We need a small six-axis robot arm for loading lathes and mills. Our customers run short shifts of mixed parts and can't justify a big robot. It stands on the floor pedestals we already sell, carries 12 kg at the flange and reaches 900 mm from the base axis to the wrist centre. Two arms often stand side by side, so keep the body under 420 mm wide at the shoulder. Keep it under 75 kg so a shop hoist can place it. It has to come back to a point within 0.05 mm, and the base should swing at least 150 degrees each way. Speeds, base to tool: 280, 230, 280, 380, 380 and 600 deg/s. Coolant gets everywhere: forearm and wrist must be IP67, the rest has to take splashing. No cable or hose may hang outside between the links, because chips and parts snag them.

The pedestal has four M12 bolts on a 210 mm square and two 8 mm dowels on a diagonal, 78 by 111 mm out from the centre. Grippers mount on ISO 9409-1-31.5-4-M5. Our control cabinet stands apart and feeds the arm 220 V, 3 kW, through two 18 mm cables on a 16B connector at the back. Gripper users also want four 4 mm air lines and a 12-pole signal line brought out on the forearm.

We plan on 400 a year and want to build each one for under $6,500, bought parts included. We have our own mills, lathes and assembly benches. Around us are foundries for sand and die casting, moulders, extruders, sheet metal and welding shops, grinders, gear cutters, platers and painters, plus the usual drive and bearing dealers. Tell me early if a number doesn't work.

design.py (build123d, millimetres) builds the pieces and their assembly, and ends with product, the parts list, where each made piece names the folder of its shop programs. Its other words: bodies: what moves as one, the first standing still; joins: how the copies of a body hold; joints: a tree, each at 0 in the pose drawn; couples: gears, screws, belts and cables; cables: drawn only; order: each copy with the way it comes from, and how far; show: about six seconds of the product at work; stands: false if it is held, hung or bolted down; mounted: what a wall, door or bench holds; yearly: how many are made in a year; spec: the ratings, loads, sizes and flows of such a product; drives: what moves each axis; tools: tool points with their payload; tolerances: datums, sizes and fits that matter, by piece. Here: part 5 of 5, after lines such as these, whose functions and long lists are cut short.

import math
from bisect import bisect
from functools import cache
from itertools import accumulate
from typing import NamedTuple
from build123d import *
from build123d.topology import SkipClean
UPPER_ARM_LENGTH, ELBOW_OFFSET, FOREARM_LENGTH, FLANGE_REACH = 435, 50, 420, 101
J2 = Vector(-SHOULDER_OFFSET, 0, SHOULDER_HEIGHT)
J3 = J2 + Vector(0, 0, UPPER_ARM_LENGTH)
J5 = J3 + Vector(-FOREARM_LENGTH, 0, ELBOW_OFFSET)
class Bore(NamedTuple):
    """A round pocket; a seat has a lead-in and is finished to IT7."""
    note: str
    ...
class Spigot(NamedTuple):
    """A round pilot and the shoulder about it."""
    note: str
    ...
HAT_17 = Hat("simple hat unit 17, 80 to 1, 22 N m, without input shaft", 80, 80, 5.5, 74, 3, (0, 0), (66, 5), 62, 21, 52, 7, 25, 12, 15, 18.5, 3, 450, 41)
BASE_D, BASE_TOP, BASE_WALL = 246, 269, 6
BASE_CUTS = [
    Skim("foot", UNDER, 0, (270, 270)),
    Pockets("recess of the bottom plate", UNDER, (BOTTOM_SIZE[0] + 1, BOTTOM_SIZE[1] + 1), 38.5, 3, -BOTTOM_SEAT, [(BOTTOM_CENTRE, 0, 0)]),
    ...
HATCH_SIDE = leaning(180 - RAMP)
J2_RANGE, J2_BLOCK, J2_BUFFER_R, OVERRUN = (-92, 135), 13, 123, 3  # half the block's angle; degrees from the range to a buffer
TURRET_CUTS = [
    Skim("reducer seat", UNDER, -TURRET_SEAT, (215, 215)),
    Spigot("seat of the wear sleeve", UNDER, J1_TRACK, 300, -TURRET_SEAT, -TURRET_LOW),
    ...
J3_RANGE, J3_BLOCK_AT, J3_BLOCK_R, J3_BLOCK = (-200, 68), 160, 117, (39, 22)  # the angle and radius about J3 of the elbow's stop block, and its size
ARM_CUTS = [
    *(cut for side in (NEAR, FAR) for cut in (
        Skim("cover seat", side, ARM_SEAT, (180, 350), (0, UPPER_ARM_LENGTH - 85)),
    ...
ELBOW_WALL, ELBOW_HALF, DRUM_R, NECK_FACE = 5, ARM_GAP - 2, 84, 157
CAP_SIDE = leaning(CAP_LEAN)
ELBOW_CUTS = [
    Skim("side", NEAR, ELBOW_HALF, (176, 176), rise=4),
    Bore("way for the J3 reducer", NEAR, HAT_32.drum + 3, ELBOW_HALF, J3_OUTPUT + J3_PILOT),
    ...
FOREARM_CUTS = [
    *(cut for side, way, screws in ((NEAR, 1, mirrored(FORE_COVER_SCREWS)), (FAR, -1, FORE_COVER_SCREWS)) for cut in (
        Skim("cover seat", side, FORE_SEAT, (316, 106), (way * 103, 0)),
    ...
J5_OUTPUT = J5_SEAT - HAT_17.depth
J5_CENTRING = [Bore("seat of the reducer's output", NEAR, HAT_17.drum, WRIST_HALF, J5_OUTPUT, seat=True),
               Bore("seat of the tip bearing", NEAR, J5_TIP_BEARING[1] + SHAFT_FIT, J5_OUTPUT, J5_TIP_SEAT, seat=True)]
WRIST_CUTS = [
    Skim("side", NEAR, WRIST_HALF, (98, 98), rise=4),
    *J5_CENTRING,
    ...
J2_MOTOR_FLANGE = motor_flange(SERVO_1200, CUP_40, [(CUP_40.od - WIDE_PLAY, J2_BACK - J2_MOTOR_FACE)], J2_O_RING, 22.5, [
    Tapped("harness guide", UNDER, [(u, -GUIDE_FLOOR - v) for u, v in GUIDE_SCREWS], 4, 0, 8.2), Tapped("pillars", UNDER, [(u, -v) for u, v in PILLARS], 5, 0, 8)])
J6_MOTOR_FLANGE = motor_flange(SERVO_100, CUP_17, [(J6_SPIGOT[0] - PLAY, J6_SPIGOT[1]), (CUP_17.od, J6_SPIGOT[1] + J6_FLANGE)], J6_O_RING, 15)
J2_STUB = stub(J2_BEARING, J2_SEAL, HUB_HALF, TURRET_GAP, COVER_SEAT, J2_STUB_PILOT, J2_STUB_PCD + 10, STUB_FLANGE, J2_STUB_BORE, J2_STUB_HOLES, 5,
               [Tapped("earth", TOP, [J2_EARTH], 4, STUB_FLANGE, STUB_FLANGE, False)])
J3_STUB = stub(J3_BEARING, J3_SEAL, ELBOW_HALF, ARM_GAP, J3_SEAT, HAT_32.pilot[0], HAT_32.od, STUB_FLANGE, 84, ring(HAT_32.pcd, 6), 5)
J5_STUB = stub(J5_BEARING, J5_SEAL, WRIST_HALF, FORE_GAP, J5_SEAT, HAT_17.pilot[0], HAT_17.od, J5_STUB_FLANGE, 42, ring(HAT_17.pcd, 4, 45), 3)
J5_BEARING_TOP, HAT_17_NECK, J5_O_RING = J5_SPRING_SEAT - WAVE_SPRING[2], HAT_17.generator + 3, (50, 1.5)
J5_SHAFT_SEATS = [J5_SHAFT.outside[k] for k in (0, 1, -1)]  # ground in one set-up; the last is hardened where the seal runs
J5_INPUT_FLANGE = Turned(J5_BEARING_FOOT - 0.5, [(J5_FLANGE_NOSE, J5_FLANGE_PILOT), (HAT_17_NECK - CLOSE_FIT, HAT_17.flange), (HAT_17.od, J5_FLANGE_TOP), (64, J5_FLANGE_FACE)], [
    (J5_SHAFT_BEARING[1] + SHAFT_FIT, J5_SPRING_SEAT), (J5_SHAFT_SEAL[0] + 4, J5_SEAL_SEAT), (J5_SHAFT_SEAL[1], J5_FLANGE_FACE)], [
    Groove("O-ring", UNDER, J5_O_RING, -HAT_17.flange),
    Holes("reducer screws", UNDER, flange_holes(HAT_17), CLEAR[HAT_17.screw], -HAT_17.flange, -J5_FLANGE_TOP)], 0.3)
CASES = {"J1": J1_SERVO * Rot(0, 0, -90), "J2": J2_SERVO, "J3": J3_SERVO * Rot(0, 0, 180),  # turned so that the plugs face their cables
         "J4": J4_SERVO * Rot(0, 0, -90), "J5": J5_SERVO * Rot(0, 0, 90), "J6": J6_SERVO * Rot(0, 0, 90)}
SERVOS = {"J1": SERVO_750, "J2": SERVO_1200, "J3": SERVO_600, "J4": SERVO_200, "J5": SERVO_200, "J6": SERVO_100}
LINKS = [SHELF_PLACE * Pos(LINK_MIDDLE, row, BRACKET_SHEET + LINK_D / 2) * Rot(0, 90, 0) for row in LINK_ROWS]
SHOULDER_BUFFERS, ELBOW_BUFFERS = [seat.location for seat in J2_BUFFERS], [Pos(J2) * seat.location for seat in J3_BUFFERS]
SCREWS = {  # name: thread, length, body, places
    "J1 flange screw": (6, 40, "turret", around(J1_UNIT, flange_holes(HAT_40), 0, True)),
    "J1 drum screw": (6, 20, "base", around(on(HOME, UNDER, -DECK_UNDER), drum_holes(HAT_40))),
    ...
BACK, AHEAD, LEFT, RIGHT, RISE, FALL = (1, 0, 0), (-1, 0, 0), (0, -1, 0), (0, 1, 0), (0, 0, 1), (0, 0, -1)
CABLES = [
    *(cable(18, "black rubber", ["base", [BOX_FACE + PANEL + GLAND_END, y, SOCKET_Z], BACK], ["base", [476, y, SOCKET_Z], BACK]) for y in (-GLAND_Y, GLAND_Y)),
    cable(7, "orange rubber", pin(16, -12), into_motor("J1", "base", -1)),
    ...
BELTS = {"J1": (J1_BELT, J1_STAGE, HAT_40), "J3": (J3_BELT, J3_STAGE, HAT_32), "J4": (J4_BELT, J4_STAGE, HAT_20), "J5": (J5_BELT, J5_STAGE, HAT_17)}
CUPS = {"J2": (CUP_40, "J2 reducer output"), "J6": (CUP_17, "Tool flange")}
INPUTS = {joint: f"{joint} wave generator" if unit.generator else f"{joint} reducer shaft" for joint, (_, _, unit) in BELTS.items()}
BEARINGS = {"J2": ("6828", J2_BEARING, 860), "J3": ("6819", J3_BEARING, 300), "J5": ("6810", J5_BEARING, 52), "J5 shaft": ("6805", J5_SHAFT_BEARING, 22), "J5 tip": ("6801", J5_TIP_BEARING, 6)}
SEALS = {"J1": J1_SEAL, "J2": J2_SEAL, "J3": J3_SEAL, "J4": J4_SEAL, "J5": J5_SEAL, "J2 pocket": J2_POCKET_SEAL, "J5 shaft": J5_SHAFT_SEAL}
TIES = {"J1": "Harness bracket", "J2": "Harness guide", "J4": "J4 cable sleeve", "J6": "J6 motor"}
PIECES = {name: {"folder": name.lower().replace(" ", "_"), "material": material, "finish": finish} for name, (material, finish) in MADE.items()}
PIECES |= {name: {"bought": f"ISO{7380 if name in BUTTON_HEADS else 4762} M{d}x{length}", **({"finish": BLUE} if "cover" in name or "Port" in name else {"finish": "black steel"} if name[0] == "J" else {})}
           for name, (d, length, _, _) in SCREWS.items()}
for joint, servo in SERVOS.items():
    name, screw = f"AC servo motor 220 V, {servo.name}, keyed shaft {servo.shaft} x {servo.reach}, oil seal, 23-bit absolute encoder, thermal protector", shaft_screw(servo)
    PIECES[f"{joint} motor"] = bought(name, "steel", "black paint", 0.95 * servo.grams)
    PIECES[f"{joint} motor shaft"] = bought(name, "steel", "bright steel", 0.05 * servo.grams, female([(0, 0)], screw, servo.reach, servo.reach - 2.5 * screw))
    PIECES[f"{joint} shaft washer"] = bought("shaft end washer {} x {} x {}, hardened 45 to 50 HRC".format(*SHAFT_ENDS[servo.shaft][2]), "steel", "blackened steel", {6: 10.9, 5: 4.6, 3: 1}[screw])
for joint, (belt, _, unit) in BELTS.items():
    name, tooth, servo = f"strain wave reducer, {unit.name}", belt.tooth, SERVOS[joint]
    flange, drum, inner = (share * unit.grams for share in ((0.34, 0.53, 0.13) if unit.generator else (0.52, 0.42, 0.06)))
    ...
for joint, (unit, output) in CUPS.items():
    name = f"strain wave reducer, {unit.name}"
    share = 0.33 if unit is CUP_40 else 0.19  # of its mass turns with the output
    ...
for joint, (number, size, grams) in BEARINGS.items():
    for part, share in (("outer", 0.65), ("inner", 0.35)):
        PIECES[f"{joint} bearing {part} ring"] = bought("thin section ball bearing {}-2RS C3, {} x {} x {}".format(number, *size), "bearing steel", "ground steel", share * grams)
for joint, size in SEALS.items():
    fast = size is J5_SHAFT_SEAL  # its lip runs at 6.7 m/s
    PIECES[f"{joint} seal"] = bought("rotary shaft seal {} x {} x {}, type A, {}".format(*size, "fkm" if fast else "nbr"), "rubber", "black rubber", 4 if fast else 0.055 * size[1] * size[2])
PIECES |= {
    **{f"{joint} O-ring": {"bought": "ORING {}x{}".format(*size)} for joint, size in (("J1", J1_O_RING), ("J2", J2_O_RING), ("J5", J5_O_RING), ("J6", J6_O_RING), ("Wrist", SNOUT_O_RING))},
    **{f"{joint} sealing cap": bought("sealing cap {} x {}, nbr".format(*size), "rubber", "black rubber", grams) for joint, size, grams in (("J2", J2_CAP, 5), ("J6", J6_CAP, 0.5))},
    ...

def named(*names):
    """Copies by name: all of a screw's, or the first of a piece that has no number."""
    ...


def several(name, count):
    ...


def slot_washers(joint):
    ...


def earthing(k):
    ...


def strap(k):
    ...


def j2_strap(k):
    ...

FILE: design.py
BODIES = {
    "base": [],
    "turret": named("Turret", "Turret cover", "Shoulder cover", "Shoulder gasket", "Hatch cover", "Hatch gasket", *several("J2 buffer", 2), "J1 reducer flange", "J1 cable sleeve", "J2 output hub", "J2 reducer output",
                    "J2 stub", "J2 bearing inner ring", "Harness anchor", *j2_strap(1), "Turret cover sealant", "J1 O-ring", "J1 wear sleeve", "J2 sealing cap", *earthing(2)),
    "upper arm": named("Upper arm", *several("Upper arm cover", 2), *several("Upper arm gasket", 2), *several("J3 buffer", 2), "J2 reducer housing", "J2 motor flange", "J2 O-ring", "J2 motor", "J2 seal",
                       "J2 bearing outer ring", "J3 reducer flange", "J3 motor plate", "J3 motor", "J3 belt", "J3 stub", "J3 bearing inner ring", *strap(1), "Harness guide", "J2 cable tie",
                       *several("Guide pillar", 2), *j2_strap(2), "J2 pocket seal"),
    "elbow": named("Elbow housing", "Elbow cover", "Elbow gasket", "J3 reducer drum", "J3 dowel", "J3 seal", "J3 bearing outer ring", "J4 seal", "J4 reducer drum", "J4 dowel", "J4 motor plate", "J4 motor", "J4 belt",
                   "Harness crossbar", *strap(2), *earthing(3), *earthing(4)),
    "forearm": named("Forearm", *several("Forearm cover", 2), *several("Forearm gasket", 2), "Port plate", "Port gasket", *several("Air port", 4), "User port", "J4 reducer flange", "J4 wear sleeve",
                     "J4 cable sleeve", "J4 cable tie", "J5 reducer flange", "J5 input flange", "J5 shaft bearing outer ring", "J5 motor plate", "J5 motor", "J5 belt", "J5 stub", "J5 bearing inner ring",
                     "Connector shelf", *several("Line connector", len(LINKS)), *several("Shelf cable tie", 2), *earthing(5), "J5 shaft seal", "J5 O-ring", "J5 wave washer"),
    "wrist": named("Wrist body", "Wrist plug", "J5 reducer drum", "J5 dowel", "J5 tip bearing outer ring", "J5 seal", "J5 bearing outer ring", "Wrist O-ring", "J6 motor flange", "J6 O-ring", "J6 reducer housing", "J6 motor", "J6 cable tie"),
    "flange": named("Tool flange", "J6 sealing cap"),
    **{f"{joint} input": named(INPUTS[joint], f"{joint} reducer pulley") for joint in BELTS},
    **{f"{joint} motor": named(f"{joint} motor shaft", f"{joint} motor pulley", f"{joint} shaft washer") for joint in BELTS},
    **{f"{joint} motor": named(f"{joint} motor shaft", f"{joint} wave generator", f"{joint} shaft washer") for joint in CUPS}}
BODIES["J5 input"] += named("J5 input shaft", "J5 shaft bearing inner ring", "J5 tip bearing inner ring")
for name, (_, _, owner, _) in SCREWS.items():
    BODIES[owner] += named(name)
for joint in BELTS:
    BODIES[SCREWS[f"{joint} plate screw"][2]] += slot_washers(joint)

# The forearm is wider than it is high: the controller lets J3 go past 60 degrees down only while J4 is within 10 degrees of zero, so that the covers clear the upper arm
AXES = {  # on, moves, point, axis, range; rated and peak torque, degrees a second
    "J1": ("base", "turret", (0, 0, BASE_TOP), RISE, (-170, 170), 175, 450, 280),
    "J2": ("turret", "upper arm", J2, LEFT, J2_RANGE, 300, 568, 230),  # 4 N m x 100 at 75 %
    "J3": ("upper arm", "elbow", J3, LEFT, J3_RANGE, 137, 260, 280),
    "J4": ("elbow", "forearm", J3 + Vector(-NECK_FACE, 0, ELBOW_OFFSET), AHEAD, (-170, 170), 34, 74, 380),
    "J5": ("forearm", "wrist", J5, LEFT, (-120, 120), 22, 43, 380),
    "J6": ("wrist", "flange", J5 + Vector(-FLANGE_REACH, 0, 0), AHEAD, (-360, 360), 11, 30, 600)}
JOINTS, COUPLES = [], []
for joint, (parent, child, at, axis, travel, *_) in AXES.items():
    JOINTS.append({"name": joint, "type": "hinge", "on": parent, "moves": child, "at": list(at), "axis": axis, "range": travel})
    JOINTS.append({"name": f"{joint} motor", "type": "hinge", "on": "upper arm" if joint == "J2" else parent, "moves": f"{joint} motor", "at": list(CASES[joint].position), "axis": axis})
    if joint in CUPS:
        unit, output = CUPS[joint]
        COUPLES.append({"follows": f"{joint} motor", "drive": joint, "ratio": unit.ratio * (1 if joint == "J2" else -1), "between": named(f"{joint} wave generator", output), "unit": True})
        continue
    _, places, unit = BELTS[joint]
    JOINTS.append({"name": f"{joint} input", "type": "hinge", "on": parent, "moves": f"{joint} input", "at": list(places.input.position), "axis": axis})
    COUPLES.append({"follows": f"{joint} input", "drive": joint, "ratio": unit.ratio + 1 if unit.end > 0 else -unit.ratio, "unit": True,  # J3 and J5 hold the flexspline
                    "between": named(INPUTS[joint], f"{joint} reducer drum" if unit.end > 0 else f"{joint} reducer flange")})
    COUPLES.append({"follows": f"{joint} motor", "drive": f"{joint} input", "between": named(f"{joint} motor pulley", f"{joint} reducer pulley"), "belt": f"{joint} belt-1"})


def put(way, travel, *names):
    """One step for each name, or each tuple of names, all from the same side."""
    return [{"put": [name] if name[0] == "@" else named(*(name if isinstance(name, tuple) else (name,))), "from": list(way), "travel": travel} for name in names]


def group(name, first, *steps):
    return {"group": name, "steps": [{"put": named(first)}, *(step for some in steps for step in some)]}


def pointing(place):
    return (place * Pos(RISE)).position - place.position


def hat(joint):
    return f"{joint} reducer flange", f"{joint} reducer drum", INPUTS[joint]


def motor(joint):
    return f"{joint} motor", f"{joint} motor shaft"


def bearing(joint):
    return f"{joint} bearing outer ring", f"{joint} bearing inner ring"


def wound(name, how="wound"):
    return {"put": named(name), "in_place": how}


def motor_group(joint, *more):
    out = pointing(CASES[joint])
    return group(f"{joint} drive", f"{joint} motor plate", put(-out, 60, motor(joint)), put(-out, SERVOS[joint].length + 20, f"{joint} motor screw"),
                 put(out, 50, f"{joint} motor pulley", f"{joint} shaft washer", f"{joint} shaft screw, thread lock"), more)


def clamped(pieces, way, screw):
    """The liner's strip is laid on the strap's seat, and closed over the harness only when that has been drawn in to its mark."""
    return put(way, 50, *pieces, f"{screw} strap screw, thread lock")


def halves(name):
    """The screws of the first and of the second of two like pieces."""
    all_copies = named(name)
    return tuple(all_copies[:len(all_copies) // 2]), tuple(all_copies[len(all_copies) // 2:])


# Each endless belt is hooked over the flange of its motor's pulley and slid along the axis on to the reducer's, which has none: those of J1 and J4 hang on their drives as these go in,
# those of J3 and J5 go on from outside. The motor is then drawn back in its slots by a spring gauge, and screwed down.
ORDER = [
    {"put": named("Base")}, *put(RISE, 100, "J1 dowel"), *put(RISE, 40, "J1 seal"), *put(LEFT, 30, "Drain plug"),
    group("turret", "Turret", put(FALL, 130, "J1 wear sleeve", "J1 cable sleeve", "J1 O-ring", hat("J1"), "J1 flange screw"),
          *(put(pointing(place), 150, f"J2 buffer-{k + 1}", halves("J2 buffer screw, thread lock")[k]) for k, place in enumerate(SHOULDER_BUFFERS))),
    *put(RISE, 150, "@turret"), *put(FALL, 230, "J1 drum screw", "J1 reducer pulley", "J1 pulley screw"),
    motor_group("J1", wound("J1 belt")), *put(FALL, 200, "@J1 drive", slot_washers("J1"), "J1 plate screw", "Harness bracket", "Bracket screw, thread lock"),
    *put(HATCH_SIDE.z_dir, 130, "Hatch gasket", "Hatch cover", "Hatch cover screw, thread lock"),
    group("upper arm", "Upper arm", put(RIGHT, 60, bearing("J2"), "J2 seal"), put(LEFT, 130, "J2 motor flange", "J2 O-ring", ("J2 reducer housing", "J2 reducer output", "J2 wave generator"), "J2 flange screw", "J2 pocket seal"),
          *(put(pointing(place), 60, f"J3 buffer-{k + 1}", halves("J3 buffer screw, thread lock")[k]) for k, place in enumerate(ELBOW_BUFFERS))),
    *put(RISE, 220, "@upper arm"), *put(LEFT, 150, "J2 output hub", "J2 output screw", "J2 hub screw"),
    *put(RIGHT, 230, "J2 stub", "J2 stub screw", "Harness anchor", "J2 anchor screw", motor("J2"), "J2 motor screw", tuple(several("Guide pillar", 2)), "Harness guide", "Guide screw, thread lock", "Pillar screw, thread lock"),
    *put(LEFT, 200, "J2 shaft washer", "J2 shaft screw, thread lock", "J2 sealing cap"),
    group("elbow", "Elbow housing", put(LEFT, 50, "J3 dowel"), put(AHEAD, 70, "J4 dowel", "J4 seal")),
    *put(RISE, 200, "@elbow"), *put(LEFT, 90, hat("J3"), "J3 flange screw", "J3 reducer pulley", "J3 pulley screw"), *put(RIGHT, 240, "J3 drum screw", bearing("J3"), "J3 seal", "J3 stub", "J3 stub screw"),
    motor_group("J3"), *put(LEFT, 200, "@J3 drive", slot_washers("J3"), "J3 plate screw"), wound("J3 belt"),
    group("forearm", "Forearm", put(BACK, 110, "J4 wear sleeve", "J4 cable sleeve", "J4 sleeve screw", hat("J4"), "J4 flange screw")),
    *put(AHEAD, 100, "@forearm"), *put(BACK, 240, "J4 drum screw", "J4 reducer pulley", "J4 pulley screw"),
    motor_group("J4", wound("J4 belt")), {"put": ["@J4 drive"], "path": [[18, 0, 0], [0, 0, 26], [200, 0, 0]]}, *put(BACK, 220, slot_washers("J4"), "J4 plate screw"),
    *put(CAP_SIDE.z_dir, 40, "Harness crossbar", "Crossbar screw, thread lock"),
    group("wrist", "Wrist body", put(LEFT, 30, "J5 dowel"), put(RISE, 20, "Wrist plug")),
    group("J5 unit", "J5 input shaft", put(LEFT, 30, bearing("J5 shaft")), put(RIGHT, 40, hat("J5"), "J5 generator screw", bearing("J5 tip"))),
    group("J5 flange", "J5 input flange", put(LEFT, 20, "J5 shaft seal"), put(RIGHT, 20, "J5 O-ring")),
    *put(AHEAD, 120, "@wrist"), *put(LEFT, 60, "@J5 unit", "J5 wave washer", "@J5 flange", "J5 flange screw", "J5 reducer pulley", "J5 pulley screw"),
    *put(RIGHT, 130, "J5 drum screw", bearing("J5"), "J5 seal", "J5 stub", "J5 stub screw"),
    motor_group("J5"), *put(LEFT, 150, "@J5 drive", slot_washers("J5"), "J5 plate screw"), wound("J5 belt"),
    group("J6 drive", "J6 motor flange", put(BACK, 120, motor("J6"), "J6 motor screw"), [wound("J6 cable tie", "tied")],
          put(AHEAD, 40, "J6 O-ring", ("J6 reducer housing", "Tool flange", "J6 wave generator"), "J6 shaft washer", "J6 shaft screw, thread lock", "J6 sealing cap")),
    *put(AHEAD, 130, "Wrist O-ring", "@J6 drive", "J6 flange screw"),  # its leads go ahead of it, out through the J5 stub
    # the harness is drawn in here, from the base outward, and plugged in through the open covers; its plugs (14.4 thick) pass one by one over the guide in the J2 stub (20 clear), so it is changed with all motors in place
    *clamped(j2_strap(1), RIGHT, "Turret"), *clamped(j2_strap(2), RIGHT, "Guide"), *put(RIGHT, 50, *earthing(2), "Turret earth screw"), *clamped(strap(1), RIGHT, "Arm"),
    *clamped(strap(2), CAP_SIDE.z_dir, "Elbow"), *put(CAP_SIDE.z_dir, 30, *zip(earthing(3), earthing(4)), "Elbow earth screw"),
    *(wound(f"{joint} cable tie", "tied") for joint in ("J1", "J2", "J4")),
    group("ports", "Port plate", put(RISE, 20, tuple(several("Air port", 4)), "User port")), *put(RISE, 30, "Port gasket", "@ports", "Port screw"),
    *put(RIGHT, 40, "Connector shelf", "Shelf screw, thread lock", *earthing(5), "Forearm earth screw", *several("Line connector", len(LINKS))),
    *(wound(tie, "tied") for tie in several("Shelf cable tie", 2)),
    group("panel", "Connector plate", put(BACK, 40, "Main socket", "Socket screw", "Earth screw", tuple(several("Air inlet", 4)), "User inlet"),
          put(AHEAD, 30, *earthing(1), "Earth nut", tuple(several("Board post", 4))), put(BACK, 30, "Post screw"), put(AHEAD, 30, "Battery board", "Board screw")),
    *put(BACK, 60, "Panel gasket", *earthing(6), "Base earth screw", "@panel", "Panel screw", "Lid gasket", "Battery lid", "Lid screw"), *put(FALL, 30, "Bottom gasket", "Bottom plate", "Bottom screw"),
    {"put": named("Turret cover sealant"), "in_place": "poured"},  # it is laid on the seat as a bead
    *put(RIGHT, 110, "Turret cover", "Turret cover screw", "Short turret cover screw", "Long turret cover screw"), *put(LEFT, 30, "Shoulder gasket", "Shoulder cover", "Shoulder cover screw"),
    *put(RIGHT, 40, "Upper arm gasket-1", "Upper arm cover-1", halves("Arm cover screw")[0], "Forearm gasket-1", "Forearm cover-1", halves("Forearm cover screw")[0]),
    *put(LEFT, 40, "Upper arm gasket-2", "Upper arm cover-2", halves("Arm cover screw")[1], "Forearm gasket-2", "Forearm cover-2", halves("Forearm cover screw")[1]),
    *put(CAP_SIDE.z_dir, 60, "Elbow gasket", "Elbow cover", "Elbow cover screw"),
    *put(BACK, 60, "Main plug", tuple(several("Plug gland", 2))), *put(RIGHT, 60, "Socket lever-1"), *put(LEFT, 60, "Socket lever-2")]


BORED_TRUE, TURNED_TRUE, GROUND_TRUE = 0.015, 0.02, 0.01  # the seats that centre a wave generator, to each other: on each piece they are cut in one set-up


def seats(cuts, close=()):
    """A casting's seats are held to H7; the close ones are held to IT6, and true to the first of them. Those of bearings and wear sleeves are drawn at the middle of their bands."""
    middle = lambda f, u, v: [round(k, 2) for k in f.side.from_local_coords((u, v, (f.top + f.floor) / 2))]
    position = lambda f: {} if f in close[:1] else {"position": BORED_TRUE if f in close else 0.08}
    return {"general": "ISO 2768-mK", "features": [
        *({"at": middle(f, *f.at), "d": f.d, "size": ("JS" if "bearing" in f.note else "H") + ("6" if f in close else "7"), **position(f)} for f in cuts if isinstance(f, Bore) and f.seat),
        *({"at": middle(f, f.d / 2, 0), "size": "js7"} for f in cuts if isinstance(f, Spigot))]}


def bores(flange):
    """The two seats of a motor flange, true to each other."""
    return {"features": [{"at": [0, 0, top - 1], "d": d, "size": "JS6", "position": TURNED_TRUE} for d, top in flange.inside]}


def turned_seat(step, size, **more):
    d, top = step
    return {"at": [d / 2, 0, top - 1.5], "size": size, **more}


product = {
    "name": "Six-axis industrial robot arm, 12 kg, 900 mm",
    "yearly": 400,
    "pieces": PIECES,
    "bodies": BODIES,
    "joins": [
        *([*named(f"{joint} seal", link), "press"] for joint, link in zip(SEALS, ("Base", "Upper arm", "Elbow housing", "Elbow housing", "Wrist body", "Upper arm", "J5 input flange"))),
        *([*named(f"{joint} bearing outer ring", link), "press"] for joint, link in zip(BEARINGS, ("Upper arm", "Elbow housing", "Wrist body"))),
        *([*named(bearing(name)[1], "J5 input shaft"), "press"] for name in ("J5 shaft", "J5 tip")),
        *([*named(f"{joint} dowel", link), "press"] for joint, link in zip(BELTS, ("Base", "Elbow housing", "Elbow housing", "Wrist body"))),
        [*named("J1 wear sleeve", "Turret"), "press"], [*named("J4 wear sleeve", "Forearm"), "press"],
        [*named("J2 sealing cap", "J2 output hub"), "press"], [*named("J6 sealing cap", "Tool flange"), "press"],
        *([*named(f"{joint} cable tie", anchor), "tie"] for joint, anchor in TIES.items()),
        *([*named(tie, held), "tie"] for tie in several("Shelf cable tie", 2) for held in ("Connector shelf", "Line connector-1", f"Line connector-{len(LINKS)}")),
        [*named("Turret cover sealant", "Turret"), "glue"]],
    "joints": JOINTS,
    "couples": COUPLES,
    "drives": [{"joint": joint, "by": named(*motor(joint)), "rated": rated, "peak": peak, "speed": speed, "brake": True} for joint, (*_, rated, peak, speed) in AXES.items()],
    "tools": [{"on": "Tool flange-1", "at": list(AXES["J6"][2]), "payload_kg": 12}],
    "tolerances": {"Base": seats(BASE_CUTS), "Turret": seats(TURRET_CUTS), "Upper arm": seats(ARM_CUTS), "Elbow housing": seats(ELBOW_CUTS),
                   "Forearm": seats(FOREARM_CUTS),
                   "Wrist body": seats(WRIST_CUTS, J5_CENTRING) | {"datums": [[0, -J5_OUTPUT, HAT_17.generator / 2], [0, -J5_OUTPUT - 5, HAT_17.drum / 2]]},
                   **{f"{joint} stub": {"features": [{"at": [part.outside[0][0] / 2, 0, part.start + 4], "size": "js6"}]} for joint, part in zip(BEARINGS, (J2_STUB, J3_STUB, J5_STUB))},
                   "J2 motor flange": bores(J2_MOTOR_FLANGE), "J6 motor flange": bores(J6_MOTOR_FLANGE),
                   "J5 input flange": {"datums": [[HAT_17.drum / 2, 0, HAT_17.flange], [HAT_17_NECK / 2, 0, HAT_17.flange - 1]],
                                       "features": [turned_seat(J5_INPUT_FLANGE.outside[1], "js6"), turned_seat(J5_INPUT_FLANGE.inside[0], "JS6", position=TURNED_TRUE),
                                                    turned_seat(J5_INPUT_FLANGE.inside[-1], "H8")]},
                   "J5 input shaft": {"features": [turned_seat(step, "js6", position=GROUND_TRUE, ra=0.4) for step in J5_SHAFT_SEATS]}},
    "cables": CABLES,
    "order": ORDER,
    "show": [
        {"move": {"J1": -65, "J2": 48, "J3": -12, "J5": 54}, "seconds": 1.2},
        {"move": {"J2": 66, "J3": -8, "J5": 32, "J6": 90}, "seconds": 0.7},
        {"move": {"J2": 15, "J3": -25, "J5": 100}, "seconds": 0.8},
        {"move": {"J1": 110, "J2": 25, "J3": -50, "J4": 90, "J5": -60, "J6": -180}, "seconds": 1.4},
        {"move": {"J2": 60, "J3": -15, "J4": 0, "J5": 45}, "seconds": 0.9},
        {"move": {"J1": 0, "J2": 0, "J3": 0, "J5": 0, "J6": 0}, "seconds": 1.2}],
    "stands": False,
    "mounted": ["Base-1"],
    "spec": {"grams": 65000,
             "volts": 220, "watts": 3000},
}
